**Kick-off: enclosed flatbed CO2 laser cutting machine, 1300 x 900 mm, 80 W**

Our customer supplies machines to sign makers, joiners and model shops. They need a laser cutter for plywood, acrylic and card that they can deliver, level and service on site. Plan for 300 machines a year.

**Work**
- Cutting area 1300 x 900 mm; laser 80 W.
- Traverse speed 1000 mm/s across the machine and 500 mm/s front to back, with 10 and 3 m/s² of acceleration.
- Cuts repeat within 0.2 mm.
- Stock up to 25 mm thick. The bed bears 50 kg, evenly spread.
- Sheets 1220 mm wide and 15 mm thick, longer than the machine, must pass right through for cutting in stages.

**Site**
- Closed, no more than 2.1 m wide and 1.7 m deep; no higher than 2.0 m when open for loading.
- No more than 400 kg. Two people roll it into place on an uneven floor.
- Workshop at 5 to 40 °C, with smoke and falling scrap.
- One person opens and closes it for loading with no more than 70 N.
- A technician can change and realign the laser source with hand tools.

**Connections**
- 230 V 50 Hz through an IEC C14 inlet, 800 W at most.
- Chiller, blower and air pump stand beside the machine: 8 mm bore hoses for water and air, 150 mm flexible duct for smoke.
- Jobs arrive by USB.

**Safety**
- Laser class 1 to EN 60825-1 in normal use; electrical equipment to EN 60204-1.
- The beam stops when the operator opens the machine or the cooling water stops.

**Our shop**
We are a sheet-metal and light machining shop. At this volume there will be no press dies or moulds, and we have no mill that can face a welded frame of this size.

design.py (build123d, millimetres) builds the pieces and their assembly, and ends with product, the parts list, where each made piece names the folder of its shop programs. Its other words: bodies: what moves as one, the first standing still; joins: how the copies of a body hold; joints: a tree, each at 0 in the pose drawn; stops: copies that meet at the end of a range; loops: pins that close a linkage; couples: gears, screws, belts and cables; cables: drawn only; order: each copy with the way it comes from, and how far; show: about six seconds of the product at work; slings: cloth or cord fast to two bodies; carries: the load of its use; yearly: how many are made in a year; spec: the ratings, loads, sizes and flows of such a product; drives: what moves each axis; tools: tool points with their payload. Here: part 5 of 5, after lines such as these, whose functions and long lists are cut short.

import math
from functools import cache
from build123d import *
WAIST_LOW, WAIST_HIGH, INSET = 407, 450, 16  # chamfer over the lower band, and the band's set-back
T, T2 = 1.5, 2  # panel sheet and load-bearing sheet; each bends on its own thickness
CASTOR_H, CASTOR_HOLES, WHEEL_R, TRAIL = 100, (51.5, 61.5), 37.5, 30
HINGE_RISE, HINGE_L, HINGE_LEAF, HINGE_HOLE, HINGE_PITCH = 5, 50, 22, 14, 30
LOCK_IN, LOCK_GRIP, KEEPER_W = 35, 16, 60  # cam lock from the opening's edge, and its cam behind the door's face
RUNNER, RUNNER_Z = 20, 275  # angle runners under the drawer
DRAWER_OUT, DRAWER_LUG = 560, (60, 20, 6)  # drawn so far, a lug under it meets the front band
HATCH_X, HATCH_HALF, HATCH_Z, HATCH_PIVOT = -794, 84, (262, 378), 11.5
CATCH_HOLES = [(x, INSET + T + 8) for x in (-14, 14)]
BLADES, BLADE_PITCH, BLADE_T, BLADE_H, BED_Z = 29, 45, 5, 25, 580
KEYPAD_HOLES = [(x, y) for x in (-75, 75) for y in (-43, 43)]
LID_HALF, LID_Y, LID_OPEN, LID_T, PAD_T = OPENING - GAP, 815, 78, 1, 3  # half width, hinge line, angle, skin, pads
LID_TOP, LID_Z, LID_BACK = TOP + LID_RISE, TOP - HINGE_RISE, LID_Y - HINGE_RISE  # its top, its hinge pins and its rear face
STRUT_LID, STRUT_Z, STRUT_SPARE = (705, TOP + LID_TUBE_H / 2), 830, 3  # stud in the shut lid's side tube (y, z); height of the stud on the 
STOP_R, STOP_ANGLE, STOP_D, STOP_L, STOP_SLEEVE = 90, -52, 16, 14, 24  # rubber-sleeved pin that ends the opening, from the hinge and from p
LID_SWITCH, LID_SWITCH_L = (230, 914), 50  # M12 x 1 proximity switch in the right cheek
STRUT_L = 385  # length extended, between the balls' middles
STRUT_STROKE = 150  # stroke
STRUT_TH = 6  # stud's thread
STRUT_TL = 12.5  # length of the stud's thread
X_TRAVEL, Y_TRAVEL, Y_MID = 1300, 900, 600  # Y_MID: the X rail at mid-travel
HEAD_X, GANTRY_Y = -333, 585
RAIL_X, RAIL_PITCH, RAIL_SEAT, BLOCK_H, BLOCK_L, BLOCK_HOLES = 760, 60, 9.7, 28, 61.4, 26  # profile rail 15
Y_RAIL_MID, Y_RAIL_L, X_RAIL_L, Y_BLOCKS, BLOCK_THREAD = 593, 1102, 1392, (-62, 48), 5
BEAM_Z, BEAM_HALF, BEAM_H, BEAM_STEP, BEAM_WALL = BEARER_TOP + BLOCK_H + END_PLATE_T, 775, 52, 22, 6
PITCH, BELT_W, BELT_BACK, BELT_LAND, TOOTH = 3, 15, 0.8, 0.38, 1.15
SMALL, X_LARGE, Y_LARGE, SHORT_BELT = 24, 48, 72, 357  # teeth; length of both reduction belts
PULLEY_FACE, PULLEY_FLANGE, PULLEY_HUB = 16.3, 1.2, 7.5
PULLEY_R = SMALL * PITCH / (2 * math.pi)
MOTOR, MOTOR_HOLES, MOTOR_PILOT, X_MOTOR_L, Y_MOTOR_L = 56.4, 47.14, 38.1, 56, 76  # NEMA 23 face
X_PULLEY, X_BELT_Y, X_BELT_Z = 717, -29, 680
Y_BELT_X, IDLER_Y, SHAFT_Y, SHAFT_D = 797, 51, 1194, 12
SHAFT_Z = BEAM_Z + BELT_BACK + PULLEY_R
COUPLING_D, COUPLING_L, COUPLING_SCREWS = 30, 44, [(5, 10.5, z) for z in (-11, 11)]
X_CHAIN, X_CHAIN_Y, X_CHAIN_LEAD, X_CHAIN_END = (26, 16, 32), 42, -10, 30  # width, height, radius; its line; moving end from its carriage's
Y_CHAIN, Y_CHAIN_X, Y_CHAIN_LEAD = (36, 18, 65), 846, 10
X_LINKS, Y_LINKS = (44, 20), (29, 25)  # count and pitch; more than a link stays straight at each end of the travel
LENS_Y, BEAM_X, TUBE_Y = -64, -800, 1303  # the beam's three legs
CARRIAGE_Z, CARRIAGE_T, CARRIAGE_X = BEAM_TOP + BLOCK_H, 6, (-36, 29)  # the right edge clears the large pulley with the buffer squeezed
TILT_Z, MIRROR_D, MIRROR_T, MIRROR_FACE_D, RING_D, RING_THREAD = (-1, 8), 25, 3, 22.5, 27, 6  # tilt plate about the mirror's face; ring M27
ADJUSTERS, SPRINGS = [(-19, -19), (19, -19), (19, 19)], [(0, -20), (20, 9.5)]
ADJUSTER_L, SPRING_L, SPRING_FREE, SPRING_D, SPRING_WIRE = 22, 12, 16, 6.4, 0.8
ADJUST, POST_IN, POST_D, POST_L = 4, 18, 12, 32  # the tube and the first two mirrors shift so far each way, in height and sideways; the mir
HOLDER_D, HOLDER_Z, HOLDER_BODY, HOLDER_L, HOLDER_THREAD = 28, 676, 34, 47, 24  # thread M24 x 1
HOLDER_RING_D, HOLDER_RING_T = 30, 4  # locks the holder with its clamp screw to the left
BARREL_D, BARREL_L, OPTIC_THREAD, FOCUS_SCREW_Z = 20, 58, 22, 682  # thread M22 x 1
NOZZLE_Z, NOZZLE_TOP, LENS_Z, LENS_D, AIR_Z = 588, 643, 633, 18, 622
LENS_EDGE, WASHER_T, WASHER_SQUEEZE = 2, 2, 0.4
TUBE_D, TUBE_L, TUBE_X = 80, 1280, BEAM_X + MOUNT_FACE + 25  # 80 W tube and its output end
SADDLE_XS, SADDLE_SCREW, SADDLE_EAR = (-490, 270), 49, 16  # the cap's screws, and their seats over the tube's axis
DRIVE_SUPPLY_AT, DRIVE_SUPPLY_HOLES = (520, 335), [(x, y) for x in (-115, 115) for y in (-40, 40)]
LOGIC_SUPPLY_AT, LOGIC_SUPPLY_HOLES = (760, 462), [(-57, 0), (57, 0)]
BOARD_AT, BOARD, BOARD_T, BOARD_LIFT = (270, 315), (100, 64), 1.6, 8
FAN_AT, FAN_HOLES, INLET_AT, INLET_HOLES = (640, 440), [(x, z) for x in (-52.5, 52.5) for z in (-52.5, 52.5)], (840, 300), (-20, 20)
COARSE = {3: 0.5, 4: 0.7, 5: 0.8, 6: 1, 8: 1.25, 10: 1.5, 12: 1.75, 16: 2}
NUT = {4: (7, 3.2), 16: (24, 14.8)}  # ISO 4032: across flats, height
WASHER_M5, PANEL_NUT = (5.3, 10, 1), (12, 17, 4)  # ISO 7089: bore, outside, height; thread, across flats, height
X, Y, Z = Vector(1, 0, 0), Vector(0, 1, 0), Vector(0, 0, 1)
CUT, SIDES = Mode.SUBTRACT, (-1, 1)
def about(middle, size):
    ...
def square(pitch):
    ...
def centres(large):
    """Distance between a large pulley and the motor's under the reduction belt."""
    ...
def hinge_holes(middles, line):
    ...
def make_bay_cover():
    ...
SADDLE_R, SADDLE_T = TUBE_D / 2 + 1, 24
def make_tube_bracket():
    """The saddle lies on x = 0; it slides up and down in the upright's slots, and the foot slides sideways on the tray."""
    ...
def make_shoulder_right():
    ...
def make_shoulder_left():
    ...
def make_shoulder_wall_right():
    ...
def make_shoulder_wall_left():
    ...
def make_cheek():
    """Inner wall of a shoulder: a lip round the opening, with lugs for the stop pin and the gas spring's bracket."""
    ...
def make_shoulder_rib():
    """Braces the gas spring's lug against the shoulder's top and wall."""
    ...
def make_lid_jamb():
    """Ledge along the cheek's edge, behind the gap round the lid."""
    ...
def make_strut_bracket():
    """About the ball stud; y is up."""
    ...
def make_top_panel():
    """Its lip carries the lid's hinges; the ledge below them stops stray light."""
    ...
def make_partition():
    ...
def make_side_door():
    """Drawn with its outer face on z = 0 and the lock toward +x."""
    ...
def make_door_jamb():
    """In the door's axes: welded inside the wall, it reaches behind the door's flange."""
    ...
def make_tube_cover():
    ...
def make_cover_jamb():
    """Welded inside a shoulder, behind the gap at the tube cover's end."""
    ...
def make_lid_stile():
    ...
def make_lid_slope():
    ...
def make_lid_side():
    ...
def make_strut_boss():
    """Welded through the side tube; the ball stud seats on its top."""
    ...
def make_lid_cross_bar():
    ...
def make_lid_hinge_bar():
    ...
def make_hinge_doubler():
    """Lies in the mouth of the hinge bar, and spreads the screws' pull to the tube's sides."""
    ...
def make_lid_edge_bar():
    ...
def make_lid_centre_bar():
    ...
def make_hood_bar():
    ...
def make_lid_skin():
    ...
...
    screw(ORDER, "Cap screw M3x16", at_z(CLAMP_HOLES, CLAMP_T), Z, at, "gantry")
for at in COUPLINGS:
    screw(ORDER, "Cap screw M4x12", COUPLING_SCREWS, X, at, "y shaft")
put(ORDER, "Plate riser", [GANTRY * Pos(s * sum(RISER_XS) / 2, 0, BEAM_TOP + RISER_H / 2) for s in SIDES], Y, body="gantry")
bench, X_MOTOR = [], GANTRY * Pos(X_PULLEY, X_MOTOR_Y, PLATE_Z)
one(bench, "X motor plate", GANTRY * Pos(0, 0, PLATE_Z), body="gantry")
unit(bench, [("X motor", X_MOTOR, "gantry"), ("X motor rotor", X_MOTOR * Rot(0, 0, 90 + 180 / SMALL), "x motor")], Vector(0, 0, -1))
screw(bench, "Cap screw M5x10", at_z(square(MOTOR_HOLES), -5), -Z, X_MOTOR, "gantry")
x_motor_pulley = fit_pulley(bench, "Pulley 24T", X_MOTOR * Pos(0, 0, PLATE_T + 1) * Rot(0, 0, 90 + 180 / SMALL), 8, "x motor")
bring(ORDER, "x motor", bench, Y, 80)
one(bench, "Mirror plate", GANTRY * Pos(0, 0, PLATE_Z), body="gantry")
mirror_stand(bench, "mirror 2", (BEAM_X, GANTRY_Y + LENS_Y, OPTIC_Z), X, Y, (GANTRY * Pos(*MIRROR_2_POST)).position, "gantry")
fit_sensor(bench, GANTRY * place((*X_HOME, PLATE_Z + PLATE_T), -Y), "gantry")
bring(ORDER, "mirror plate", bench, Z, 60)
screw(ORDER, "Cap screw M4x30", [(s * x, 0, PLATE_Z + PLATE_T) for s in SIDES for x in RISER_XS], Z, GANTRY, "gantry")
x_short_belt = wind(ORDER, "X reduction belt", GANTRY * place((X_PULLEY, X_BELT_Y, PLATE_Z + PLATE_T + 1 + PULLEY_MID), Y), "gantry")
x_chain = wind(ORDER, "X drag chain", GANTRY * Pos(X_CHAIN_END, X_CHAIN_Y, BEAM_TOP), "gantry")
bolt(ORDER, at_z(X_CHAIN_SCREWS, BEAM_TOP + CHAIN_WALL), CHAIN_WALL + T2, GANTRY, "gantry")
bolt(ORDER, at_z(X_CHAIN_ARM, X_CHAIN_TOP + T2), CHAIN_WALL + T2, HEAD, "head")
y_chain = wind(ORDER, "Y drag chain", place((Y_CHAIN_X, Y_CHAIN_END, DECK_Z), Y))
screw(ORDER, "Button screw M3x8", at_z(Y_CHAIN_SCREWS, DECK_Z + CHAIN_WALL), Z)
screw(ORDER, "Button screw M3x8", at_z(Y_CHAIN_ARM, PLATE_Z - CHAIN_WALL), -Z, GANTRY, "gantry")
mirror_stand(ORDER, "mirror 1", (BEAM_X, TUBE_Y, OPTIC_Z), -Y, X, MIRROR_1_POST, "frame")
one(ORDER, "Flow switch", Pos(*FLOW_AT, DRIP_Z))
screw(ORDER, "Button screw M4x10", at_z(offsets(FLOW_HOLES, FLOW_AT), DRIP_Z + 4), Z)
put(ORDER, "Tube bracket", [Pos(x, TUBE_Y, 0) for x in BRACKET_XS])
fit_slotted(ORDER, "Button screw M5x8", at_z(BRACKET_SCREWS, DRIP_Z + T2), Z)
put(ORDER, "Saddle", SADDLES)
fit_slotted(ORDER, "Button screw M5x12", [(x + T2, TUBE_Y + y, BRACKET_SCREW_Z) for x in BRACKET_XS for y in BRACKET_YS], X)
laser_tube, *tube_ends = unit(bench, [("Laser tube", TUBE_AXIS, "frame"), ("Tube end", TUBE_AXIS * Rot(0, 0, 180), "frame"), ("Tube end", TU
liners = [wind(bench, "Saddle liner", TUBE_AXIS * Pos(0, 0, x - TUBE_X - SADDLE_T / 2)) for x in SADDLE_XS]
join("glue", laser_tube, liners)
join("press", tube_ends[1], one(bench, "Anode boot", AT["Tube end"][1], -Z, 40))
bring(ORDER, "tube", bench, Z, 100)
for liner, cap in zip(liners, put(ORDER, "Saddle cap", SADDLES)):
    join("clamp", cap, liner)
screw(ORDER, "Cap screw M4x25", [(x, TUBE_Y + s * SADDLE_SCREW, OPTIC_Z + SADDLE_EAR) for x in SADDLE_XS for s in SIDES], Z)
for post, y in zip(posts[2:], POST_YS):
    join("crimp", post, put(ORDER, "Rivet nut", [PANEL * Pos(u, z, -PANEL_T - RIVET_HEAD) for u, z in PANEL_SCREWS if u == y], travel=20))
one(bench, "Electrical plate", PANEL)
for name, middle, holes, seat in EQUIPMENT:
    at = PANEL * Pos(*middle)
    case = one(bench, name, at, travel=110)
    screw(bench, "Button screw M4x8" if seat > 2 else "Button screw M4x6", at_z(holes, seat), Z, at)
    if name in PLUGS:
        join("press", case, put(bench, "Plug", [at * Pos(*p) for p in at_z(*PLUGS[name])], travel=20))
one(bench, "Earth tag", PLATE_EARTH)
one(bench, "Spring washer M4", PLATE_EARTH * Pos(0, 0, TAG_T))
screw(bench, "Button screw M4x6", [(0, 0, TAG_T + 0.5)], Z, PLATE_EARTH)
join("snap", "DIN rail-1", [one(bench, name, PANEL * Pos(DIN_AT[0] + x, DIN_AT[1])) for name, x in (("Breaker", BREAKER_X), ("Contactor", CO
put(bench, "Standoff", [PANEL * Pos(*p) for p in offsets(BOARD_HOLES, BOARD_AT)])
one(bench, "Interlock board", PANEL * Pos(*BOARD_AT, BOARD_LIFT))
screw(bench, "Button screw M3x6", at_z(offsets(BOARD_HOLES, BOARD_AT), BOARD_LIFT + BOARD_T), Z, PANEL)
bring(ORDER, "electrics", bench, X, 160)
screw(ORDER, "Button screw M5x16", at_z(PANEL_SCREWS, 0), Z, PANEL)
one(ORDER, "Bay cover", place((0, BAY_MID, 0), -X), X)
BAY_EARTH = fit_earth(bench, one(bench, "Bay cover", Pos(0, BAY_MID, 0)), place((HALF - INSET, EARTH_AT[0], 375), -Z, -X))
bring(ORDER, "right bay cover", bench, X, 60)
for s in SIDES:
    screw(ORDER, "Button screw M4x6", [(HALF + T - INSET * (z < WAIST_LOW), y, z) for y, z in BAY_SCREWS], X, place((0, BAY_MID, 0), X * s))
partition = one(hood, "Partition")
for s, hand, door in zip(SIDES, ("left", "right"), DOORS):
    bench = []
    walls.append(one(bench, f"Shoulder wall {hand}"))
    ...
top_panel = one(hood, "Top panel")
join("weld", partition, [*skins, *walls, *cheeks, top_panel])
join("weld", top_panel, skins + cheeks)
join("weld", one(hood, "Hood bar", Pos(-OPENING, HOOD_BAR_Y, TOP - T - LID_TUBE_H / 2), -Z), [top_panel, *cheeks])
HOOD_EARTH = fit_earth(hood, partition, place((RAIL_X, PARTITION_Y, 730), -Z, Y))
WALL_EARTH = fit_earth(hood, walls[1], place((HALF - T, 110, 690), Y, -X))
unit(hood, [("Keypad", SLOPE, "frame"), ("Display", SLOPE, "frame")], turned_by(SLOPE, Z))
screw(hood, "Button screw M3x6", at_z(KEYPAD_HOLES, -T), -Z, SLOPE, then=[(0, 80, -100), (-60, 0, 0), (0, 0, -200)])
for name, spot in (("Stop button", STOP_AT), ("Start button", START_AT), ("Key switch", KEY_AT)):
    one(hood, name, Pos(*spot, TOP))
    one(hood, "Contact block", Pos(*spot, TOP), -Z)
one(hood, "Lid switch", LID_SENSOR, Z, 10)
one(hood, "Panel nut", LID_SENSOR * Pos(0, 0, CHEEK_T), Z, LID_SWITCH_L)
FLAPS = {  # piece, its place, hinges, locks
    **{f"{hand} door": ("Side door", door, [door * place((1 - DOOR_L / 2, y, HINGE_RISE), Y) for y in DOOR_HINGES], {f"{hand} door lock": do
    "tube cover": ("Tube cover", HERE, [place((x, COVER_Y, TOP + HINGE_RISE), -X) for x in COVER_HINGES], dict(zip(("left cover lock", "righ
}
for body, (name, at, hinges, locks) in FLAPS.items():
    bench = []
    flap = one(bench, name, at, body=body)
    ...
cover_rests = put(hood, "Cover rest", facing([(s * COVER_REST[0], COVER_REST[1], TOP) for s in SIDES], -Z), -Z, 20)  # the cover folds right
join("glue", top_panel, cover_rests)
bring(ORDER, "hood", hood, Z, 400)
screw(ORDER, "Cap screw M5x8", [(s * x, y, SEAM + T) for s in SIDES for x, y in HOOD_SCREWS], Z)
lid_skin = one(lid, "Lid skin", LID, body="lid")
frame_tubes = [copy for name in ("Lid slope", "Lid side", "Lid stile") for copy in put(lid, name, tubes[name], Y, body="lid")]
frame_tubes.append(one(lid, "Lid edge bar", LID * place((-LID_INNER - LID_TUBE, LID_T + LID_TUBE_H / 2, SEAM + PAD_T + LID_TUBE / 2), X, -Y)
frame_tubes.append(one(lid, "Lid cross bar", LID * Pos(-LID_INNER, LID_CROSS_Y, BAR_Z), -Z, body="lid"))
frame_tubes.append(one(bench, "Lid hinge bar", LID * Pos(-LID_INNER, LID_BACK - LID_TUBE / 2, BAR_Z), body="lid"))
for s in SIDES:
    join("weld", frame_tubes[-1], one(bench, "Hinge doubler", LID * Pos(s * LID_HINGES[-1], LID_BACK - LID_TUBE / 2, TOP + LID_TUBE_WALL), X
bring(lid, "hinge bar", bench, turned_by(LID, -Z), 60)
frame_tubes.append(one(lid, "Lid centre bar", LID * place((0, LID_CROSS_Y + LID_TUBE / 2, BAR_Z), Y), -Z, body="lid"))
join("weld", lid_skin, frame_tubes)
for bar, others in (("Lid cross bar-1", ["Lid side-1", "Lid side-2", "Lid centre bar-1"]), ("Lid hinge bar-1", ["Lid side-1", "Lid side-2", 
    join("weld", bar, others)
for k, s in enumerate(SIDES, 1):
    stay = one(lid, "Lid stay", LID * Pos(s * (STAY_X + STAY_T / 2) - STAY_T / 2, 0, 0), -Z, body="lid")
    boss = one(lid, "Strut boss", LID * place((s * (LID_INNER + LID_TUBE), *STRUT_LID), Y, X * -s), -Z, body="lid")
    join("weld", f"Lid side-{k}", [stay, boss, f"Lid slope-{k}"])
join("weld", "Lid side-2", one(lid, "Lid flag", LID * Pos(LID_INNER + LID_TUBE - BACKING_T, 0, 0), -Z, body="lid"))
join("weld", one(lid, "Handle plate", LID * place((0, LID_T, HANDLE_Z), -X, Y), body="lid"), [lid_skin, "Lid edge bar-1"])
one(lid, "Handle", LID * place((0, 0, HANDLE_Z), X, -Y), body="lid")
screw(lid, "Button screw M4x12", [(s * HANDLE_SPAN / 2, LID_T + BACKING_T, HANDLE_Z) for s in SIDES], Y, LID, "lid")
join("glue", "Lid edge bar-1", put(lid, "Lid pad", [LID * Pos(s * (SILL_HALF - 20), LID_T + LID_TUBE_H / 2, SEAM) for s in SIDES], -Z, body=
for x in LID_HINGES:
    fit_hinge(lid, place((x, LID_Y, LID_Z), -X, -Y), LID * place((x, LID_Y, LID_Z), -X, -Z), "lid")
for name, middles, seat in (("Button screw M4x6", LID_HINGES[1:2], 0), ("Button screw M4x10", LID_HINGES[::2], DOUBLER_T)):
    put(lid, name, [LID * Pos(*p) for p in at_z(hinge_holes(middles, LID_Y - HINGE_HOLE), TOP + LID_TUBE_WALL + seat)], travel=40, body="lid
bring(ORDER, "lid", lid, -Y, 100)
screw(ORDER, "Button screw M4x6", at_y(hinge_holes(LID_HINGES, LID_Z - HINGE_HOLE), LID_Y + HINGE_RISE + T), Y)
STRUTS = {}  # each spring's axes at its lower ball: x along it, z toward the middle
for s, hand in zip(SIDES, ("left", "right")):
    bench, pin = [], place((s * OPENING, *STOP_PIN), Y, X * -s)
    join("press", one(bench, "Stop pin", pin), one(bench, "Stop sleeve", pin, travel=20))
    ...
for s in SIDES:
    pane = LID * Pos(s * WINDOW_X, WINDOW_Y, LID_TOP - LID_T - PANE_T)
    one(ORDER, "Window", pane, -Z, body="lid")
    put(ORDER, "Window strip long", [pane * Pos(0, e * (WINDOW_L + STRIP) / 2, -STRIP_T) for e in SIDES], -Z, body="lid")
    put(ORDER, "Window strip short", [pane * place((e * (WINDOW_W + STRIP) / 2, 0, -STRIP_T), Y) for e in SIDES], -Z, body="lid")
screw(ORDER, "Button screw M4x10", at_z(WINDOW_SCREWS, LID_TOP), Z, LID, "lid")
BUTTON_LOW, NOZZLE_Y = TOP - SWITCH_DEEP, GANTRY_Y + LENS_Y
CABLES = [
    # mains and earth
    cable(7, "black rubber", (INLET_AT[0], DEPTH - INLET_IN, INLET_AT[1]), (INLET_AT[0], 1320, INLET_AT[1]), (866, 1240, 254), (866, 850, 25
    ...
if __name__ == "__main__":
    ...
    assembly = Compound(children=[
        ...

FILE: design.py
        AT["Carriage plate"][0] * make_carriage_plate(),  # Carriage plate-1
        AT["Belt hanger"][0] * make_belt_hanger(),  # Belt hanger-1
        AT["Head block"][0] * make_mirror_block(),  # Head block-1
        *[spot * make_tilt_plate() for spot in AT["Tilt plate"]],  # Tilt plate
        *[spot * make_mirror_ring() for spot in AT["Mirror ring"]],  # Mirror ring
        *[spot * make_adjuster() for spot in AT["Adjuster"]],  # Adjuster
        *[spot * make_mirror_spring() for spot in AT["Mirror spring"]],  # Mirror spring
        AT["Chain bracket"][0] * make_chain_bracket(),  # Chain bracket-1
        AT["X belt clamp"][0] * make_x_belt_clamp(),  # X belt clamp-1
        AT["Lens holder"][0] * make_lens_holder(),  # Lens holder-1
        AT["Holder ring"][0] * make_holder_ring(),  # Holder ring-1
        AT["Nozzle"][0] * make_nozzle(),  # Nozzle-1
        AT["Pointer bracket"][0] * make_pointer_bracket(),  # Pointer bracket-1
        AT["Lens barrel"][0] * make_lens_barrel(),  # Lens barrel-1
        *[spot * make_y_belt_clamp() for spot in AT["Y belt clamp"]],  # Y belt clamp
        *[spot * make_plate_riser() for spot in AT["Plate riser"]],  # Plate riser
        AT["X motor plate"][0] * make_x_motor_plate(),  # X motor plate-1
        AT["Mirror plate"][0] * make_mirror_plate(),  # Mirror plate-1
        *[spot * make_mirror_block() for spot in AT["Mirror block"]],  # Mirror block
        *[spot * make_tube_bracket() for spot in AT["Tube bracket"]],  # Tube bracket
        *[spot * make_mirror_post() for spot in AT["Mirror post"]],  # Mirror post
        AT["Electrical plate"][0] * make_electrical_plate(),  # Electrical plate-1
        AT["Interlock board"][0] * make_interlock_board(),  # Interlock board-1
        *[spot * make_bay_cover() for spot in AT["Bay cover"]],  # Bay cover
        AT["Partition"][0] * make_partition(),  # Partition-1
        AT["Shoulder wall left"][0] * make_shoulder_wall_left(),  # Shoulder wall left-1
        AT["Shoulder left"][0] * make_shoulder_left(),  # Shoulder left-1
        *[spot * make_cheek() for spot in AT["Cheek"]],  # Cheek
        *[spot * make_door_jamb() for spot in AT["Door jamb"]],  # Door jamb
        *[spot * make_cover_jamb() for spot in AT["Cover jamb"]],  # Cover jamb
        *[spot * make_lid_jamb() for spot in AT["Lid jamb"]],  # Lid jamb
        *[spot * make_shoulder_rib() for spot in AT["Shoulder rib"]],  # Shoulder rib
        AT["Shoulder wall right"][0] * make_shoulder_wall_right(),  # Shoulder wall right-1
        AT["Shoulder right"][0] * make_shoulder_right(),  # Shoulder right-1
        AT["Top panel"][0] * make_top_panel(),  # Top panel-1
        AT["Hood bar"][0] * make_hood_bar(),  # Hood bar-1
        *[spot * make_side_door() for spot in AT["Side door"]],  # Side door
        AT["Tube cover"][0] * make_tube_cover(),  # Tube cover-1
        AT["Lid skin"][0] * make_lid_skin(),  # Lid skin-1
        *[spot * make_lid_slope() for spot in AT["Lid slope"]],  # Lid slope
        *[spot * make_lid_side() for spot in AT["Lid side"]],  # Lid side
        *[spot * make_lid_stile() for spot in AT["Lid stile"]],  # Lid stile
        AT["Lid edge bar"][0] * make_lid_edge_bar(),  # Lid edge bar-1
        AT["Lid cross bar"][0] * make_lid_cross_bar(),  # Lid cross bar-1
        AT["Lid hinge bar"][0] * make_lid_hinge_bar(),  # Lid hinge bar-1
        *[spot * make_hinge_doubler() for spot in AT["Hinge doubler"]],  # Hinge doubler
        AT["Lid centre bar"][0] * make_lid_centre_bar(),  # Lid centre bar-1
        *[spot * make_lid_stay() for spot in AT["Lid stay"]],  # Lid stay
        *[spot * make_strut_boss() for spot in AT["Strut boss"]],  # Strut boss
        AT["Lid flag"][0] * make_lid_flag(),  # Lid flag-1
        AT["Handle plate"][0] * make_handle_plate(),  # Handle plate-1
        *[spot * make_window() for spot in AT["Window"]],  # Window
        *[spot * make_window_strip_long() for spot in AT["Window strip long"]],  # Window strip long
        *[spot * make_window_strip_short() for spot in AT["Window strip short"]],  # Window strip short
        AT["Handle"][0] * make_handle(),  # Handle-1
        *[spot * make_lid_pad() for spot in AT["Lid pad"]],  # Lid pad
        *[spot * make_stop_pin() for spot in AT["Stop pin"]],  # Stop pin
        *[spot * make_strut_bracket() for spot in AT["Strut bracket"]],  # Strut bracket
        *[spot * make_clinch_nut(4) for spot in AT["Clinch nut M4"]],  # Clinch nut M4
        *[spot * make_clinch_nut(5) for spot in AT["Clinch nut M5"]],  # Clinch nut M5
        *[spot * make_earth_stud() for spot in AT["Earth stud"]],  # Earth stud
        *[spot * make_earth_tag() for spot in AT["Earth tag"]],  # Earth tag
        *[spot * make_ring(4.3, 9, 0.5) for spot in AT["Spring washer M4"]],  # Spring washer M4
        *[spot * make_nut(4, *NUT[4]) for spot in AT["Nut M4"]],  # Nut M4
        *[spot * make_nut(16, 24, 13) for spot in AT["Weld nut M16"]],  # Weld nut M16
        *[spot * make_castor_fork(TRAIL) for spot in AT["Swivel castor fork"]],  # Swivel castor fork
        *[spot * make_castor_wheel() for spot in AT["Swivel castor wheel"]],  # Swivel castor wheel
        *[spot * make_nut(16, *NUT[16]) for spot in AT["Foot nut"]],  # Foot nut
        *[spot * make_levelling_foot() for spot in AT["Levelling foot"]],  # Levelling foot
        *[spot * make_castor_fork(0) for spot in AT["Fixed castor fork"]],  # Fixed castor fork
        *[spot * make_castor_wheel() for spot in AT["Fixed castor wheel"]],  # Fixed castor wheel
        *[spot * make_hex_bolt() for spot in AT["Hex bolt M10x12"]],  # Hex bolt M10x12
        AT["Magnetic catch"][0] * make_magnetic_catch(),  # Magnetic catch-1
        *[spot * make_pull() for spot in AT["Pull"]],  # Pull
        *[spot * make_e_clip() for spot in AT["E-clip"]],  # E-clip
        *[spot * make_grommet() for spot in AT["Grommet"]],  # Grommet
        AT["Fan"][0] * make_fan(),  # Fan-1
        AT["Mains inlet"][0] * make_mains_inlet(),  # Mains inlet-1
        *[spot * make_nut(3, 5.5, 4) for spot in AT["Nyloc nut M3"]],  # Nyloc nut M3
        AT["USB socket"][0] * make_usb_socket(),  # USB socket-1
        *[spot * make_bulkhead_fitting(8) for spot in AT["Water fitting"]],  # Water fitting
        AT["Air fitting"][0] * make_bulkhead_fitting(4),  # Air fitting-1
        *[spot * make_nut(*PANEL_NUT) for spot in AT["Panel nut"]],  # Panel nut
        *[spot * make_rail(Y_RAIL_L) for spot in AT["Y rail"]],  # Y rail
        *[spot * make_rail_block() for spot in AT["Y block"]],  # Y block
        *[spot * make_idler_sleeve() for spot in AT["Idler sleeve"]],  # Idler sleeve
        *[spot * make_idler_wheel() for spot in AT["Idler wheel"]],  # Idler wheel
        *[spot * make_proximity_switch() for spot in AT["Home switch"]],  # Home switch
        *[spot * make_bearing_outer("6001") for spot in AT["Bearing 6001 outer ring"]],  # Bearing 6001 outer ring
        *[spot * make_bearing_inner("6001") for spot in AT["Bearing 6001 inner ring"]],  # Bearing 6001 inner ring
        AT["Pulley 72T"][0] * make_pulley(Y_LARGE, SHAFT_D),  # Pulley 72T-1
        *[spot * make_coupling() for spot in AT["Coupling"]],  # Coupling
        *[spot * make_pulley(SMALL, SHAFT_D) for spot in AT["Shaft pulley 24T"]],  # Shaft pulley 24T
        AT["Y motor"][0] * make_stepper(Y_MOTOR_L),  # Y motor-1
        AT["Y motor rotor"][0] * make_stepper_rotor(Y_MOTOR_L),  # Y motor rotor-1
        *[spot * make_pulley(SMALL, 8) for spot in AT["Pulley 24T"]],  # Pulley 24T
        AT["Y reduction belt"][0] * make_belt(Y_LARGE, centres(Y_LARGE)),  # Y reduction belt-1
        AT["X rail"][0] * make_rail(X_RAIL_L),  # X rail-1
        AT["X block"][0] * make_rail_block(),  # X block-1
        *[spot * make_bearing_outer("F688") for spot in AT["Bearing F688 outer ring"]],  # Bearing F688 outer ring
        *[spot * make_bearing_inner("F688") for spot in AT["Bearing F688 inner ring"]],  # Bearing F688 inner ring
        AT["Pulley 48T"][0] * make_pulley(X_LARGE, 8),  # Pulley 48T-1
        AT["X belt"][0] * make_belt(SMALL, 2 * X_PULLEY),  # X belt-1
        *[spot * make_mirror() for spot in AT["Mirror"]],  # Mirror
        *[spot * make_nut(4, *NUT[4]) for spot in AT["Adjuster nut"]],  # Adjuster nut
        AT["Lens"][0] * make_lens(),  # Lens-1
        AT["Lens washer"][0] * make_ring(15, LENS_D, WASHER_T),  # Lens washer-1
        AT["Pointer"][0] * make_pointer(),  # Pointer-1
        AT["Pointer nut"][0] * make_nut(8, 10, 2.5),  # Pointer nut-1
        AT["Air elbow"][0] * make_air_elbow(),  # Air elbow-1
        *[spot * make_belt(SMALL, SHAFT_Y - IDLER_Y) for spot in AT["Y belt"]],  # Y belt
        AT["X motor"][0] * make_stepper(X_MOTOR_L),  # X motor-1
        AT["X motor rotor"][0] * make_stepper_rotor(X_MOTOR_L),  # X motor rotor-1
        AT["X reduction belt"][0] * make_belt(X_LARGE, centres(X_LARGE)),  # X reduction belt-1
        AT["X drag chain"][0] * make_drag_chain(X_CHAIN, *X_CHAIN_RUNS, *X_LINKS),  # X drag chain-1

        AT["Y drag chain"][0] * make_drag_chain(Y_CHAIN, *Y_CHAIN_RUNS, *Y_LINKS),  # Y drag chain-1
        *[spot * make_saddle() for spot in AT["Saddle"]],  # Saddle
        AT["Laser tube"][0] * make_laser_tube(),  # Laser tube-1
        *[spot * make_tube_end() for spot in AT["Tube end"]],  # Tube end
        *[spot * make_ring(TUBE_D, 2 * SADDLE_R, SADDLE_T) for spot in AT["Saddle liner"]],  # Saddle liner
        AT["Anode boot"][0] * make_anode_boot(),  # Anode boot-1
        *[spot * make_saddle_cap() for spot in AT["Saddle cap"]],  # Saddle cap
        AT["Flow switch"][0] * make_flow_switch(),  # Flow switch-1
        *[spot * make_rivet_nut() for spot in AT["Rivet nut"]],  # Rivet nut
        AT["Controller"][0] * make_controller(),  # Controller-1
        *[spot * make_plug() for spot in AT["Plug"]],  # Plug
        *[spot * make_stepper_driver() for spot in AT["Stepper driver"]],  # Stepper driver
        AT["Drive supply"][0] * make_supply(215, 115, tuple(DRIVE_SUPPLY_HOLES)),  # Drive supply-1
        AT["Logic supply"][0] * make_supply(99, 82, tuple(LOGIC_SUPPLY_HOLES)),  # Logic supply-1
        AT["Laser supply"][0] * make_laser_supply(),  # Laser supply-1
        AT["Terminal strip"][0] * make_terminal_strip(),  # Terminal strip-1
        AT["DIN rail"][0] * make_din_rail(),  # DIN rail-1
        *[spot * make_cable_ring() for spot in AT["Cable ring"]],  # Cable ring
        AT["Breaker"][0] * make_din_unit(36),  # Breaker-1
        AT["Contactor"][0] * make_din_unit(45),  # Contactor-1
        *[spot * make_standoff() for spot in AT["Standoff"]],  # Standoff
        AT["Keypad"][0] * make_keypad(),  # Keypad-1
        AT["Display"][0] * make_display(),  # Display-1
        AT["Stop button"][0] * make_button("stop"),  # Stop button-1
        *[spot * make_contact_block() for spot in AT["Contact block"]],  # Contact block
        AT["Start button"][0] * make_button("start"),  # Start button-1
        AT["Key switch"][0] * make_button("key"),  # Key switch-1
        AT["Lid switch"][0] * make_lid_switch(),  # Lid switch-1
        *[spot * make_hinge_leaf() for spot in AT["Hinge leaf"]],  # Hinge leaf
        *[spot * make_hinge_flap() for spot in AT["Hinge flap"]],  # Hinge flap
        *[spot * make_lock_barrel() for spot in AT["Lock barrel"]],  # Lock barrel
        *[spot * make_lock_plug() for spot in AT["Lock plug"]],  # Lock plug
        *[spot * make_nut(19, 22, 3) for spot in AT["Lock nut"]],  # Lock nut
        *[spot * make_lock_cam() for spot in AT["Lock cam"]],  # Lock cam
        *[spot * make_rubber_foot() for spot in AT["Cover rest"]],  # Cover rest
        *[spot * make_ring(STOP_D - 0.5, STOP_SLEEVE, STOP_L - 1) for spot in AT["Stop sleeve"]],  # Stop sleeve
        *[spot * make_ring(*WASHER_M5) for spot in AT["Washer M5"]],  # Washer M5
        *[spot * make_strut_stud() for spot in AT["Strut tube stud"]],  # Strut tube stud
        *[spot * make_strut_tube() for spot in AT["Strut tube"]],  # Strut tube
        *[spot * make_strut_rod() for spot in AT["Strut rod"]],  # Strut rod
        *[spot * make_strut_stud() for spot in AT["Strut rod stud"]],  # Strut rod stud
        *[spot * make_nut(6, 10, 7) for spot in AT["Nyloc nut M6"]],  # Nyloc nut M6
        *[spot * make_cap_screw(8, 12) for spot in AT["Cap screw M8x12"]],  # Cap screw M8x12
        *[spot * make_button_screw(4, 6) for spot in AT["Button screw M4x6"]],  # Button screw M4x6
        *[spot * make_button_screw(3, 8) for spot in AT["Button screw M3x8"]],  # Button screw M3x8
        *[spot * make_button_screw(4, 10) for spot in AT["Button screw M4x10"]],  # Button screw M4x10
        *[spot * make_button_screw(3, 10) for spot in AT["Button screw M3x10"]],  # Button screw M3x10
        *[spot * make_button_screw(3, 6) for spot in AT["Button screw M3x6"]],  # Button screw M3x6
        *[spot * make_cap_screw(5, 10) for spot in AT["Cap screw M5x10"]],  # Cap screw M5x10
        *[spot * make_cap_screw(4, 16) for spot in AT["Cap screw M4x16"]],  # Cap screw M4x16
        *[spot * make_button_screw(5, 20) for spot in AT["Button screw M5x20"]],  # Button screw M5x20
        *[spot * make_cap_screw(5, 12) for spot in AT["Cap screw M5x12"]],  # Cap screw M5x12
        *[spot * make_cap_screw(6, 30) for spot in AT["Cap screw M6x30"]],  # Cap screw M6x30
        *[spot * make_cap_screw(3, 20) for spot in AT["Cap screw M3x20"]],  # Cap screw M3x20
        *[spot * make_cap_screw(5, 16) for spot in AT["Cap screw M5x16"]],  # Cap screw M5x16
        *[spot * make_set_screw() for spot in AT["Set screw M4x5"]],  # Set screw M4x5
        *[spot * make_cap_screw(5, 20) for spot in AT["Cap screw M5x20"]],  # Cap screw M5x20
        *[spot * make_button_screw(5, 8) for spot in AT["Button screw M5x8"]],  # Button screw M5x8
        *[spot * make_cap_screw(4, 12) for spot in AT["Cap screw M4x12"]],  # Cap screw M4x12
        *[spot * make_cap_screw(4, 10) for spot in AT["Cap screw M4x10"]],  # Cap screw M4x10
        *[spot * make_cap_screw(4, 14) for spot in AT["Cap screw M4x14"]],  # Cap screw M4x14
        *[spot * make_cap_screw(3, 12) for spot in AT["Cap screw M3x12"]],  # Cap screw M3x12
        *[spot * make_cap_screw(4, 30) for spot in AT["Cap screw M4x30"]],  # Cap screw M4x30
        *[spot * make_cap_screw(3, 16) for spot in AT["Cap screw M3x16"]],  # Cap screw M3x16
        *[spot * make_cap_screw(6, 40) for spot in AT["Cap screw M6x40"]],  # Cap screw M6x40
        *[spot * make_cap_screw(4, 25) for spot in AT["Cap screw M4x25"]],  # Cap screw M4x25
        *[spot * make_button_screw(4, 8) for spot in AT["Button screw M4x8"]],  # Button screw M4x8
        *[spot * make_button_screw(5, 16) for spot in AT["Button screw M5x16"]],  # Button screw M5x16
        *[spot * make_cap_screw(5, 8) for spot in AT["Cap screw M5x8"]],  # Cap screw M5x8
        *[spot * make_button_screw(4, 12) for spot in AT["Button screw M4x12"]],  # Button screw M4x12
        *[spot * make_button_screw(5, 12) for spot in AT["Button screw M5x12"]],  # Button screw M5x12
        *[spot * make_button_screw(6, 8) for spot in AT["Button screw M6x8"]],  # Button screw M6x8
        *[spot * make_button_screw(8, 16) for spot in AT["Button screw M8x16"]],  # Button screw M8x16
    ])


# ---------------------------------------------------------------- product

GREY, BLUE, BLACK = "#b4b3a8 paint", "#1769b0 paint", "black anodised aluminium"
SHEET, STEEL, ALLOY, PROFILE, BRIGHT = "steel DC01", "mild steel S235", "aluminium 6061-T6", "aluminium 6063-T6", "steel C45"


def made(material, finish, *names, **more):
    return {name: {"folder": name.lower().replace(" ", "_"), "material": material, "finish": finish, **more} for name in names}


def bought(name, material, finish, grams, *threads, **more):
    return {"bought": name, "material": material, "finish": finish, "grams": grams, **({"threads": list(threads)} if threads else {}), **more}


def thread(d, start, end, male=False, pitch=None):
    return {"male": male, "d": d, "pitch": pitch or COARSE[d], "from": list(start), "to": list(end)}


def tapped(d, points, top, bottom):
    return [thread(d, (x, y, top), (x, y, bottom)) for x, y in points]


def axial(d, start, end, male=False, pitch=None):
    return thread(d, (0, 0, start), (0, 0, end), male, pitch)


def pulley_entry(teeth, bore, grams):
    hole = thread(4, (bore / 2, 0, PULLEY_HUB / 2), (PULLEY_HUBS[teeth, bore] / 2, 0, PULLEY_HUB / 2))
    return bought(f"timing pulley HTD 3M, {teeth} teeth, 15 mm belt, bore {bore}", "aluminium 6061", "aluminium", grams, hole)


def belt_entry(length, grams):
    return bought(f"timing belt round-tooth 3 mm, 15 wide, {length} long", "rubber", "black rubber", grams, flexible=True)


def hinge(name, on, at, axis, **more):
    return {"name": name, "type": "hinge", "on": on, "moves": name, "at": [round(v, 3) for v in at], "axis": list(axis), **more}


def slide(name, on, moves, at, axis, span, **more):
    return {"name": name, "type": "slide", "on": on, "moves": moves, "at": [round(v, 3) for v in at], "axis": list(axis), "range": list(span), **more}


STANDARDS = {"Cap screw": "ISO4762", "Button screw": "ISO7380", "Set screw": "ISO4026", "Hex bolt": "ISO4017", "Nut": "ISO4032", "Nyloc nut": "ISO10511", "Washer": "ISO7089", "Spring washer": "DIN137", "Clinch nut": "CLINCH"}
Y_GUIDE, X_GUIDE = (f"profile rail and carriage 15, standard, {length} long, 11.4 kN" for length in (Y_RAIL_L, X_RAIL_L))
X_STEPPER, Y_STEPPER = "NEMA stepper motor 23, 56 x 56, D shaft 8, 1.2 N m, 2.8 A", "NEMA stepper motor 23, 56 x 76, D shaft 8, 1.9 N m, 2.8 A"
# The gas springs stand rod up, so they are of the kind whose grooved tube brakes the piston in any position
GAS_SPRING = "gas spring 8/18, stroke 150, length 385, 400 N, ball sockets, dynamically damped at both ends of the stroke"
CASTOR = "machine castor, top plate 77 x 67, wheel 75 nylon, 120 kg"
BUTT_HINGE, CAM_LOCK, IDLER = "die-cast cabinet hinge 50 x 44, tapped M4", "keyed cam lock 19 x 16", "toothed idler HTD 3M, 24 teeth, 15 mm belt, with two ball bearings, bore 6"
LASER, KEYPAD_UNIT = "CO2 glass laser tube 80 W, 80 x 1280, water-cooled", "keypad with display for the DSP controller, 24 V 2 W"
PULLEY_MM = SMALL * PITCH / 360  # belt travel a degree

PIECES = {
    **made(SHEET, GREY, "Floor", "Front panel", "Front band", "Side panel left", "Side panel right", "Bay sill", "Rear panel", "Bay cover", "Duct", "Funnel side", "Funnel end", "Drawer tray", "Drawer front", "Hatch", "Hatch frame",
           "Sill", "Blade bar", "Spigot", "Spigot flange", "Leg shell", "Shoulder left", "Shoulder right", "Shoulder wall left", "Shoulder wall right", "Top panel", "Partition", "Keeper", "Tube bracket",
           "Drip tray", "Drip tray end", "Door jamb", "Cover jamb", "Lid jamb"),
    **made(STEEL, GREY, "Deck", "Post", "Frame rail", "Frame tie", "Leg tie", "Drawer runner", "Drawer stop", "Leg plate", "Front castor plate", "Rear castor plate", "Cheek", "Hood bar", "Bed bar",
           "Bridge", "Bridge leg", "Motor tongue", "Mirror column", "Mirror shelf", "Shoulder rib", "Drawer lug"),
    **made(SHEET, BLUE, "Lid skin", "Side door", "Tube cover"),
    **made(STEEL, BLUE, "Lid stile", "Lid slope", "Lid side", "Lid cross bar", "Lid hinge bar", "Lid edge bar", "Lid centre bar", "Lid stay", "Lid flag", "Handle plate", "Strut boss", "Hinge doubler"),
    **made("aluminium 5052-H32", BLUE, "Window strip long", "Window strip short"),
    **made(SHEET, "blackened steel", "Home flag", "Chain bracket", "Shim"),
    **made(STEEL, "blackened steel", "Idler plate", "Stop pin"),
    **made(STEEL, "zinc steel", "Strut bracket"),
    **made("aluminium 5052-H32", "aluminium", "Electrical plate"),
    **made(PROFILE, BLACK, "Rail bearer", "Gantry beam", "Mirror block"),
    **made(PROFILE, "#55544e anodised aluminium", "Blade"),
    "Head block": {"folder": "mirror_block", "material": PROFILE, "finish": "#d9bdb4 anodised aluminium"},
    **made(ALLOY, BLACK, "Rail seat", "Bearing block", "Motor block", "Y motor plate", "X motor plate", "Mirror plate", "Y belt clamp", "X belt clamp", "End plate left", "End plate right", "Pulley fork", "Plate riser",
           "Belt hanger", "End stop"),
    **made(ALLOY, BLACK, "Mirror post", threads=[axial(POST_D, 0, POST_L, True, 1)]),
    **made(ALLOY, BLACK, "Tilt plate", threads=[axial(RING_D, TILT_Z[1], TILT_Z[1] - RING_THREAD, pitch=1), *tapped(4, ADJUSTERS, *TILT_Z)]),
    **made("aluminium 5052-H32", BLACK, "Chain tray", "Pointer bracket"),
    **made(ALLOY, "#8e1c18 anodised aluminium", "Mirror ring", threads=[axial(RING_D, 0, RING_H, True, 1)]),
    **made(ALLOY, "#8e1c18 anodised aluminium", "Lens holder", threads=[axial(HOLDER_THREAD, HOLDER_BODY + 1.5, HOLDER_L, True, 1), thread(4, (-HOLDER_D / 2, 0, FOCUS_SCREW_Z - HOLDER_Z), (-BARREL_D / 2, 0, FOCUS_SCREW_Z - HOLDER_Z))]),
    **made(ALLOY, "#8e1c18 anodised aluminium", "Holder ring", threads=[axial(HOLDER_THREAD, 0, HOLDER_RING_T, pitch=1)]),
    **made(ALLOY, "#8e1c18 anodised aluminium", "Lens barrel", threads=[axial(OPTIC_THREAD, 0, COLLAR - 2, True, 1)]),
    **made(ALLOY, "#8e1c18 anodised aluminium", "Nozzle", threads=[axial(OPTIC_THREAD, NOZZLE_H, LENS_SEAT + 4, pitch=1)]),
    **made(ALLOY, BLACK, "Carriage plate", threads=[thread(HOLDER_THREAD, (0, LENS_Y, 0), (0, LENS_Y, CARRIAGE_T), pitch=1)]),
    **made(BRIGHT, "ground steel", "Cross shaft", "Stub shaft", "X drive shaft", "X idler shaft"),
    **made("brass C360", "brass", "Adjuster", threads=[axial(4, 0, ADJUSTER_L - 1.5, True)]),
    **made("stainless steel 304", "stainless steel", "Mirror spring", "Handle"),
    **made("stainless steel 303", "stainless steel", "Hatch pin"),
    **made("acrylic", "#d3d3d2 plastic", "Window"),
    **made("rubber EPDM", "black rubber", "Lid pad", "Buffer"),
    **made("FR4", "green", "Interlock board"),
    **{name: {"bought": f"{STANDARDS[kind]} {size}"} for name in AT for kind, _, size in [name.rpartition(" ")] if kind in STANDARDS},
    "Adjuster nut": {"bought": "ISO4032 M4", "finish": "brass"},
    "Foot nut": {"bought": "ISO4032 M16"},
    "E-clip": {"bought": "DIN6799 4"},
    "Weld nut M16": bought("hexagon weld nut M16, DIN 929", "mild steel S235", GREY, 28, axial(16, 0, 13)),
    "Rivet nut": bought("blind rivet nut M5, flat head, sheet 0.5-3, steel", "zinc steel", "zinc steel", 1.96, axial(5, -6.5, -12)),
    "Earth stud": bought("weld stud M4 x 10, ISO 13918 PT, steel 4.8, copper plated", "mild steel S235", "copper", 0.9, axial(4, 2, 10, True)),
    "Standoff": bought("hexagon standoff M3 x 8, male-female", "brass", "brass", 1.6, axial(3, 0, -6, True), axial(3, BOARD_LIFT, BOARD_LIFT - 6)),
    **{f"{kind} castor fork": bought(f"{kind.lower()} {CASTOR}", "mild steel S235", "zinc steel", 290) for kind in ("Fixed", "Swivel")},
    **{f"{kind} castor wheel": bought(f"{kind.lower()} {CASTOR}", "PA6", "dark grey plastic", 90) for kind in ("Fixed", "Swivel")},
    "Levelling foot": bought("levelling foot M16 x 100, base 80", "mild steel S235", "zinc steel", 330, axial(16, 35, 135, True)),
    "Pull": bought("recessed snap-in pull 88 x 44", "ABS", "#17707e plastic", 14),
    "Magnetic catch": bought("magnetic catch 20 N, tapped M3", "ABS", "black plastic", 16, *tapped(3, CATCH_HOLES, 0, -8)),
    "Hinge leaf": bought(BUTT_HINGE, "zinc", "black paint", 48, *tapped(4, hinge_holes([0], HINGE_HOLE), 0, -HINGE_RISE)),
    "Hinge flap": bought(BUTT_HINGE, "zinc", "black paint", 36, *tapped(4, hinge_holes([0], -HINGE_HOLE), 0, -HINGE_RISE)),
    "Lock barrel": bought(CAM_LOCK, "zinc", "chrome", 16, axial(19, 0, 1 - LOCK_GRIP, True, 1)),
    "Lock plug": bought(CAM_LOCK, "zinc", "chrome", 15, axial(4, -LOCK_GRIP - 1.9, 6 - LOCK_GRIP)),
    "Lock nut": bought("panel nut M19 x 1", "mild steel S235", "zinc steel", 3, axial(19, 0, 3, pitch=1)),
    "Lock cam": bought("straight lock tongue 32, square 7", "mild steel S235", "zinc steel", 8),
    **{f"Strut {end} stud": bought(GAS_SPRING, "zinc steel", "zinc steel", 9.2, axial(STRUT_TH, 0, -STRUT_TL, True)) for end in ("tube", "rod")},
    "Strut tube": bought(GAS_SPRING, "mild steel S235", "black paint", 126),
    "Strut rod": bought(GAS_SPRING, "steel C35", "chrome", 88),
    "Grommet": bought("rubber grommet for a 32 hole in 5 mm plate, bore 26", "rubber", "black rubber", 4),
    "Y rail": bought(Y_GUIDE, "bearing steel", "ground steel", 1570),
    "Y block": bought(Y_GUIDE, "bearing steel", "ground steel", 180, *tapped(4, square(BLOCK_HOLES), BLOCK_H, BLOCK_H - BLOCK_THREAD)),
    "X rail": bought(X_GUIDE, "bearing steel", "ground steel", 1990),
    "X block": bought(X_GUIDE, "bearing steel", "ground steel", 180, *tapped(4, square(BLOCK_HOLES), BLOCK_H, BLOCK_H - BLOCK_THREAD)),
    "Stop sleeve": bought("rubber bush 24 x 13, bore 15.5", "rubber", "black rubber", 4),
    "Cover rest": {"bought": "FOOT 20x10"},
    "X motor": bought(X_STEPPER, "laminated steel", "black paint", 470),
    "X motor rotor": bought(X_STEPPER, "stainless steel 303", "ground steel", 230),
    "Y motor": bought(Y_STEPPER, "laminated steel", "black paint", 690),
    "Y motor rotor": bought(Y_STEPPER, "stainless steel 303", "ground steel", 360),
    "Pulley 24T": pulley_entry(SMALL, 8, 19),
    "Shaft pulley 24T": pulley_entry(SMALL, SHAFT_D, 17),
    "Pulley 48T": pulley_entry(X_LARGE, 8, 82),

    "Pulley 72T": pulley_entry(Y_LARGE, SHAFT_D, 185),
    "Idler wheel": bought(IDLER, "aluminium 6061", "aluminium", 14),
    "Idler sleeve": bought(IDLER, "bearing steel", "ground steel", 12),
    # The long belts are cut from open length, and their ends meet under the clamps; drawn endless
    "X belt": belt_entry(4 * X_PULLEY + SMALL * PITCH, 118),
    "Y belt": belt_entry(2 * (SHAFT_Y - IDLER_Y) + SMALL * PITCH, 95),
    "X reduction belt": belt_entry(SHORT_BELT, 14),
    "Y reduction belt": belt_entry(SHORT_BELT, 14),
    "Bearing 6001 outer ring": {"bought": "BEARING 6001"},
    "Bearing 6001 inner ring": {"bought": "BEARING 6001"},
    "Bearing F688 outer ring": bought("flanged ball bearing F688ZZ, 8 x 16 x 5", "bearing steel", "ground steel", 3),
    "Bearing F688 inner ring": bought("flanged ball bearing F688ZZ, 8 x 16 x 5", "bearing steel", "ground steel", 1.5),
    "Coupling": bought("rigid clamp coupling 12 x 12, 30 x 44", "aluminium 6061", "aluminium", 62, *(thread(4, (-0.75, y, z), (-10, y, z)) for _, y, z in COUPLING_SCREWS)),
    "X drag chain": bought(f"drag chain 10 x 20, R32, {X_LINKS[0]} links, with end brackets", "PA6", "black plastic", 170, flexible=True),
    "Y drag chain": bought(f"drag chain 12 x 30, R65, {Y_LINKS[0]} links, with end brackets", "PA6", "black plastic", 190, flexible=True),
    "Home switch": bought("inductive proximity switch 18 x 18, front sensing 5 mm, 24 V", "PBT", "#d8741f plastic", 30),
    "Lid switch": bought("inductive proximity switch M12 x 1, flush, 4 mm, PNP, 24 V", "brass", "nickel", 25, axial(12, 0, LID_SWITCH_L - 8, True, 1)),
    "Anode boot": bought("silicone insulating boot 36, 40 kV", "silicone", "#a3203c rubber", 60),
    "Laser tube": bought(LASER, "glass", "clear", 2660),
    "Tube end": bought(LASER, "aluminium 6061", "#a3203c anodised aluminium", 70),
    "Saddle": bought("laser tube saddle 80 mm, with threaded inserts", "ABS", "#b9b888 plastic", 100, *tapped(4, [(0, s * SADDLE_SCREW) for s in SIDES], -1, -13), *(thread(5, p, (0, *p[1:])) for p in SADDLE_HOLES)),
    "Saddle cap": bought("cap for a laser tube saddle 80 mm", "ABS", "#b9b888 plastic", 32),
    "Saddle liner": bought("self-adhesive foam tape 24 x 1.6", "foam", "blue rubber", 2),  # drawn squeezed to 1
    "Mirror": bought("molybdenum mirror 25 x 3", "molybdenum", "chrome", 15),
    "Lens": bought("zinc selenide lens 18, focal length 50.8", "glass", "#e2a81c clear", 3),
    "Lens washer": bought("rubber washer 18 x 15 x 2", "rubber", "black rubber", 0.2),
    "Air elbow": bought("push-in elbow M5, 6 mm tube", "PBT", "#e8b9b0 plastic", 6, axial(5, 0, -4, True)),
    "Pointer": bought("red dot laser module 5 V 0.1 W, M8 x 0.75", "brass", "#8e1c18 paint", 12, axial(8, 0, -9, True, 0.75)),
    "Pointer nut": bought("panel nut M8 x 0.75", "brass", "brass", 1, axial(8, 0, 2.5, pitch=0.75)),
    "Water fitting": bought("bulkhead hose fitting M12 x 1, barbs 8 and 8", "brass", "brass", 24, axial(12, 0, -12, True, 1)),
    "Air fitting": bought("bulkhead hose fitting M12 x 1, barbs 8 and 4", "brass", "brass", 26, axial(12, 0, -12, True, 1)),
    "Panel nut": bought("panel nut M12 x 1", "brass", "brass", 4, axial(12, 0, 4, pitch=1)),
    "Flow switch": bought("water flow switch 24 V, 2 l/min, for 8 mm hose", "PA6", "white plastic", 55),
    "Controller": bought("DSP laser controller, 2 axes, 24 V 10 W", "steel DC01", "dark grey paint", 620),
    "Stepper driver": bought("microstepping driver 20 to 50 V 4.2 A", "aluminium 6063", "black paint", 280),
    "Plug": bought("pluggable terminal block, keyed, 8 A", "PA6", "green plastic", 6),
    "Drive supply": bought("enclosed power supply 48 V 200 W, on mounting brackets", "aluminium 5052", "aluminium", 700),
    "Logic supply": bought("enclosed power supply 24 V 50 W, on mounting brackets", "aluminium 5052", "aluminium", 250),
    "Laser supply": bought("CO2 laser power supply 230 V 500 W, 35 kV, with fan", "aluminium 5052", "#2a56a8 paint", 2900),
    "Terminal strip": bought("barrier terminal strip, 8 poles, 15 A, with cover", "PA6", "black plastic", 80),
    "DIN rail": bought("DIN rail 35 x 7.5, 140 long", "mild steel S235", "zinc steel", 48),
    "Breaker": bought("residual-current circuit breaker (RCBO), 2 poles, C6, 30 mA, 230 V", "PA6", "white plastic", 210),
    "Contactor": bought("contactor 9 A, coil 24 V 3 W, with two auxiliary contacts", "PA6", "grey plastic", 320),
    "Earth tag": bought("crimp ring terminal M4, 1.5-2.5 mm2", "copper", "tin", 0.8),
    "Cable ring": bought("cable guide ring 54 x 102", "PA6", "grey plastic", 20),
    "USB socket": bought("USB-B panel socket, D-series flange, tapped M3", "zinc", "nickel", 25, *tapped(3, USB_SCREWS, -T, -T - USB_FLANGE)),
    "Fan": bought("axial fan 120 x 25, 24 V 4 W", "PBT", "black plastic", 130, *tapped(4, FAN_HOLES, 0, 25)),
    "Mains inlet": bought("IEC C14 inlet with switch and fuse, 250 V 10 A", "PA6", "black plastic", 28),
    "Keypad": bought(KEYPAD_UNIT, "ABS", "#d6dadb plastic", 240, *tapped(3, KEYPAD_HOLES, 0, 5)),
    "Display": bought(KEYPAD_UNIT, "glass", "#76858c plastic", 20),
    "Stop button": bought("emergency stop button 22 mm, head 40, twist to release", "PA6", "#d8502a plastic", 25, axial(22, 0, -14, True, 1.5)),
    "Start button": bought("push button operator 22 mm", "PA6", "dark grey plastic", 15, axial(22, 0, -14, True, 1.5)),
    "Key switch": bought("key switch operator 22 mm, two positions", "zinc", "black plastic", 45, axial(22, 0, -14, True, 1.5)),
    "Contact block": bought("contact block with ring nut for a 22 mm operator, 240 V 10 A", "PA6", "black plastic", 25, axial(22, -T, -T - 14, pitch=1.5)),
}

JOINTS = [
    slide("y", "frame", "gantry", (0, GANTRY_Y, BEAM_Z), Y, (v - GANTRY_Y for v in about(Y_MID, Y_TRAVEL))),
    slide("x", "gantry", "head", (HEAD_X, GANTRY_Y, CARRIAGE_Z), X, (v - HEAD_X for v in about(0, X_TRAVEL))),
    slide("focus", "head", "focus", (HEAD_X, NOZZLE_Y, FOCUS_SCREW_Z), Z, FOCUS, holds_by=[focus_screw, "Lens barrel-1"], comes_out=True),
    hinge("y shaft", "frame", (0, SHAFT_Y, SHAFT_Z), X),
    hinge("y motor", "frame", Y_MOTOR.position, X),
    *(hinge(f"{hand} y idler", "frame", (s * Y_BELT_X, IDLER_Y, SHAFT_Z), X) for s, hand in zip(SIDES, ("left", "right"))),
    *(hinge(name, "gantry", (s * X_PULLEY, GANTRY_Y + X_BELT_Y, X_BELT_Z), Z) for s, name in zip(SIDES, ("x idler", "x shaft"))),
    hinge("x motor", "gantry", X_MOTOR.position, Z),
    # Open, the gas springs give 78 N m against 29 N m of weight, and 55 N at the handle pulls the lid down; shut, they give 63 against 100, and 43 N lifts it
    hinge("lid", "frame", (0, LID_Y, LID_Z), X, range=[0, LID_OPEN], holds_by=["Strut tube-1", "Strut rod-1"]),
    *({**hinge(f"{hand} strut", "frame", at.position, X), "type": "ball", "range": {"tilt": [-10, 10], "lean": [-10, 10], "turn": [-15, 10]}} for hand, at in STRUTS.items()),
    *(slide(f"{hand} strut rod", f"{hand} strut", f"{hand} strut rod", at.position, turned_by(at, X), (STRUT_SPARE - STRUT_STROKE, STRUT_SPARE)) for hand, at in STRUTS.items()),
    slide("drawer", "frame", "drawer", (0, INSET, RUNNER_Z), (0, -1, 0), (0, DRAWER_OUT)),  # lifted at its front, it passes the stop and comes right out
    hinge("hatch", "frame", (HATCH_X, INSET + HATCH_PIVOT, HATCH_Z[0] + HATCH_PIVOT), X, range=[0, 90], holds_by=["Magnetic catch-1", "Hatch-1"]),
    *(hinge(body, "frame", hinges[0].position, turned_by(hinges[0], -X), range=[0, 180], after=dict.fromkeys(locks, 90), holds_by="hand") for body, (_, _, hinges, locks) in FLAPS.items()),
    *(hinge(lock, body, spot.position, turned_by(spot, Z), range=[0, 90]) for body, (*_, locks) in FLAPS.items() for lock, spot in locks.items()),
]

product = {
    "name": "CO2 laser cutter 1300 x 900, 80 W",
    "yearly": 300,
    "pieces": PIECES,
    "bodies": BODIES,
    "joins": JOINS,
    "joints": JOINTS,
    "stops": [{"joint": "lid", "at": 0, "between": ["Lid stay-1", "Stop sleeve-1"]}, {"joint": "tube cover", "at": 180, "between": ["Tube cover-1", cover_rests[0]]},
              {"joint": "drawer", "at": 0, "between": [drawer_tray, "Drawer stop-1"]}, {"joint": "drawer", "at": DRAWER_OUT, "between": [drawer_lug, front_band]}],
    "loops": [{"between": [f"{hand} strut rod", "lid"], "at": list((at * Pos(STRUT_L - STRUT_SPARE, 0, 0)).position), "axis": list(X), "type": "ball"} for hand, at in STRUTS.items()],
    "couples": [
        {"follows": "x shaft", "drive": "x", "ratio": 1 / PULLEY_MM, "between": [x_pulleys[1], x_clamp], "belt": x_belt},
        {"follows": "x idler", "drive": "x shaft", "between": x_pulleys, "belt": x_belt},
        {"follows": "x motor", "drive": "x shaft", "ratio": X_LARGE / SMALL, "between": [x_motor_pulley, x_large_pulley], "belt": x_short_belt},
        *({"follows": "y shaft", "drive": "y", "ratio": 1 / PULLEY_MM, "between": [pulley, clamp], "belt": belt} for pulley, clamp, belt in zip(y_pulleys, y_clamps, y_belts)),
        {"follows": "y motor", "drive": "y shaft", "ratio": Y_LARGE / SMALL, "between": [y_motor_pulley, y_large_pulley], "belt": y_short_belt},
        *({"follows": f"{hand} y idler", "drive": "y shaft", "between": [f"Idler wheel-{k + 1}", y_pulleys[k]], "belt": y_belts[k]} for k, hand in enumerate(("left", "right"))),
    ],
    "slings": [[x_chain, "gantry", "head"], [y_chain, "frame", "gantry"]],
    # Peak: holding torque x reduction / pulley radius. Rated: the 30% of it that a stepper on 48 V keeps at full speed.
    # X needs 31 N for 10 m/s2 and Y 73 N for 3 m/s2, with rotor, pulleys and friction; neither lifts any weight.
    "drives": [{"joint": "x", "by": ["X motor-1", "X motor rotor-1"], "rated": 60, "peak": round(1200 * X_LARGE / SMALL / PULLEY_R), "speed": 1000, "brake": False},
               {"joint": "y", "by": ["Y motor-1", "Y motor rotor-1"], "rated": 145, "peak": round(1900 * Y_LARGE / SMALL / PULLEY_R), "speed": 500, "brake": False}],
    "tools": [{"on": "Nozzle-1", "at": [HEAD_X, NOZZLE_Y, NOZZLE_Z], "payload_kg": 0}],  # the head carries only its own optics
    # 230 V 50 Hz, 3.5 A: inlet with fuse, 6 A breaker with a 30 mA residual-current trip, terminal strip.
    # Earth: to a stud on the body, and on to the electrical plate, the laser supply, the right bay cover, the hood, the right door and the tube cover.
    # Stop circuit, 24 V: stop button, key switch and start button in series with the contactor's coil, and a holding contact across the start button. No mains enters the hood.
    # The contactor feeds the 48 V and laser supplies, and the controller through an auxiliary contact: a stop ends the job, and on Start the controller boots and homes.
    # 48 V 4.2 A, drive supply: X driver to the X motor (2.8 A, through the Y chain); Y driver to the Y motor (2.8 A, under the deck). No brakes or encoders.
    # 24 V 2.1 A, logic supply: fan, stop circuit, controller, and through it the keypad, the interlock board and the X and Y home switches; jobs come in at the USB socket.
    # Interlock board: the lid switch and the flow switch in the water's return each pull in a relay. Their first contacts, in series, close the laser supply's protection loop; their second
    # contacts go to the controller's door and water inputs, which halt axes and beam until the job is resumed at the keypad. 5 V 20 mA for the pointer, through both chains.
    # 18 kV 30 mA, laser supply: red lead to the anode, return from the output end. The controller sets its fire input and its power, 0 to 5 V.
    "cables": CABLES,
    "order": ORDER,
    "show": [{"move": {"x": 900, "y": -380}, "seconds": 1.5}, {"move": {"y": 420}, "seconds": 1.6}, {"move": {"x": -280}, "seconds": 1.3}, {"move": {"x": 0, "y": 0}, "seconds": 1},
             {"move": {"lid": LID_OPEN}, "seconds": 1.2}],
    "carries": [{"on": [f"Blade-{k + 1}" for k in range(BLADES)], "newtons": 500}],
    "spec": {"grams": 300000, "volts": 230, "watts": 800},
}
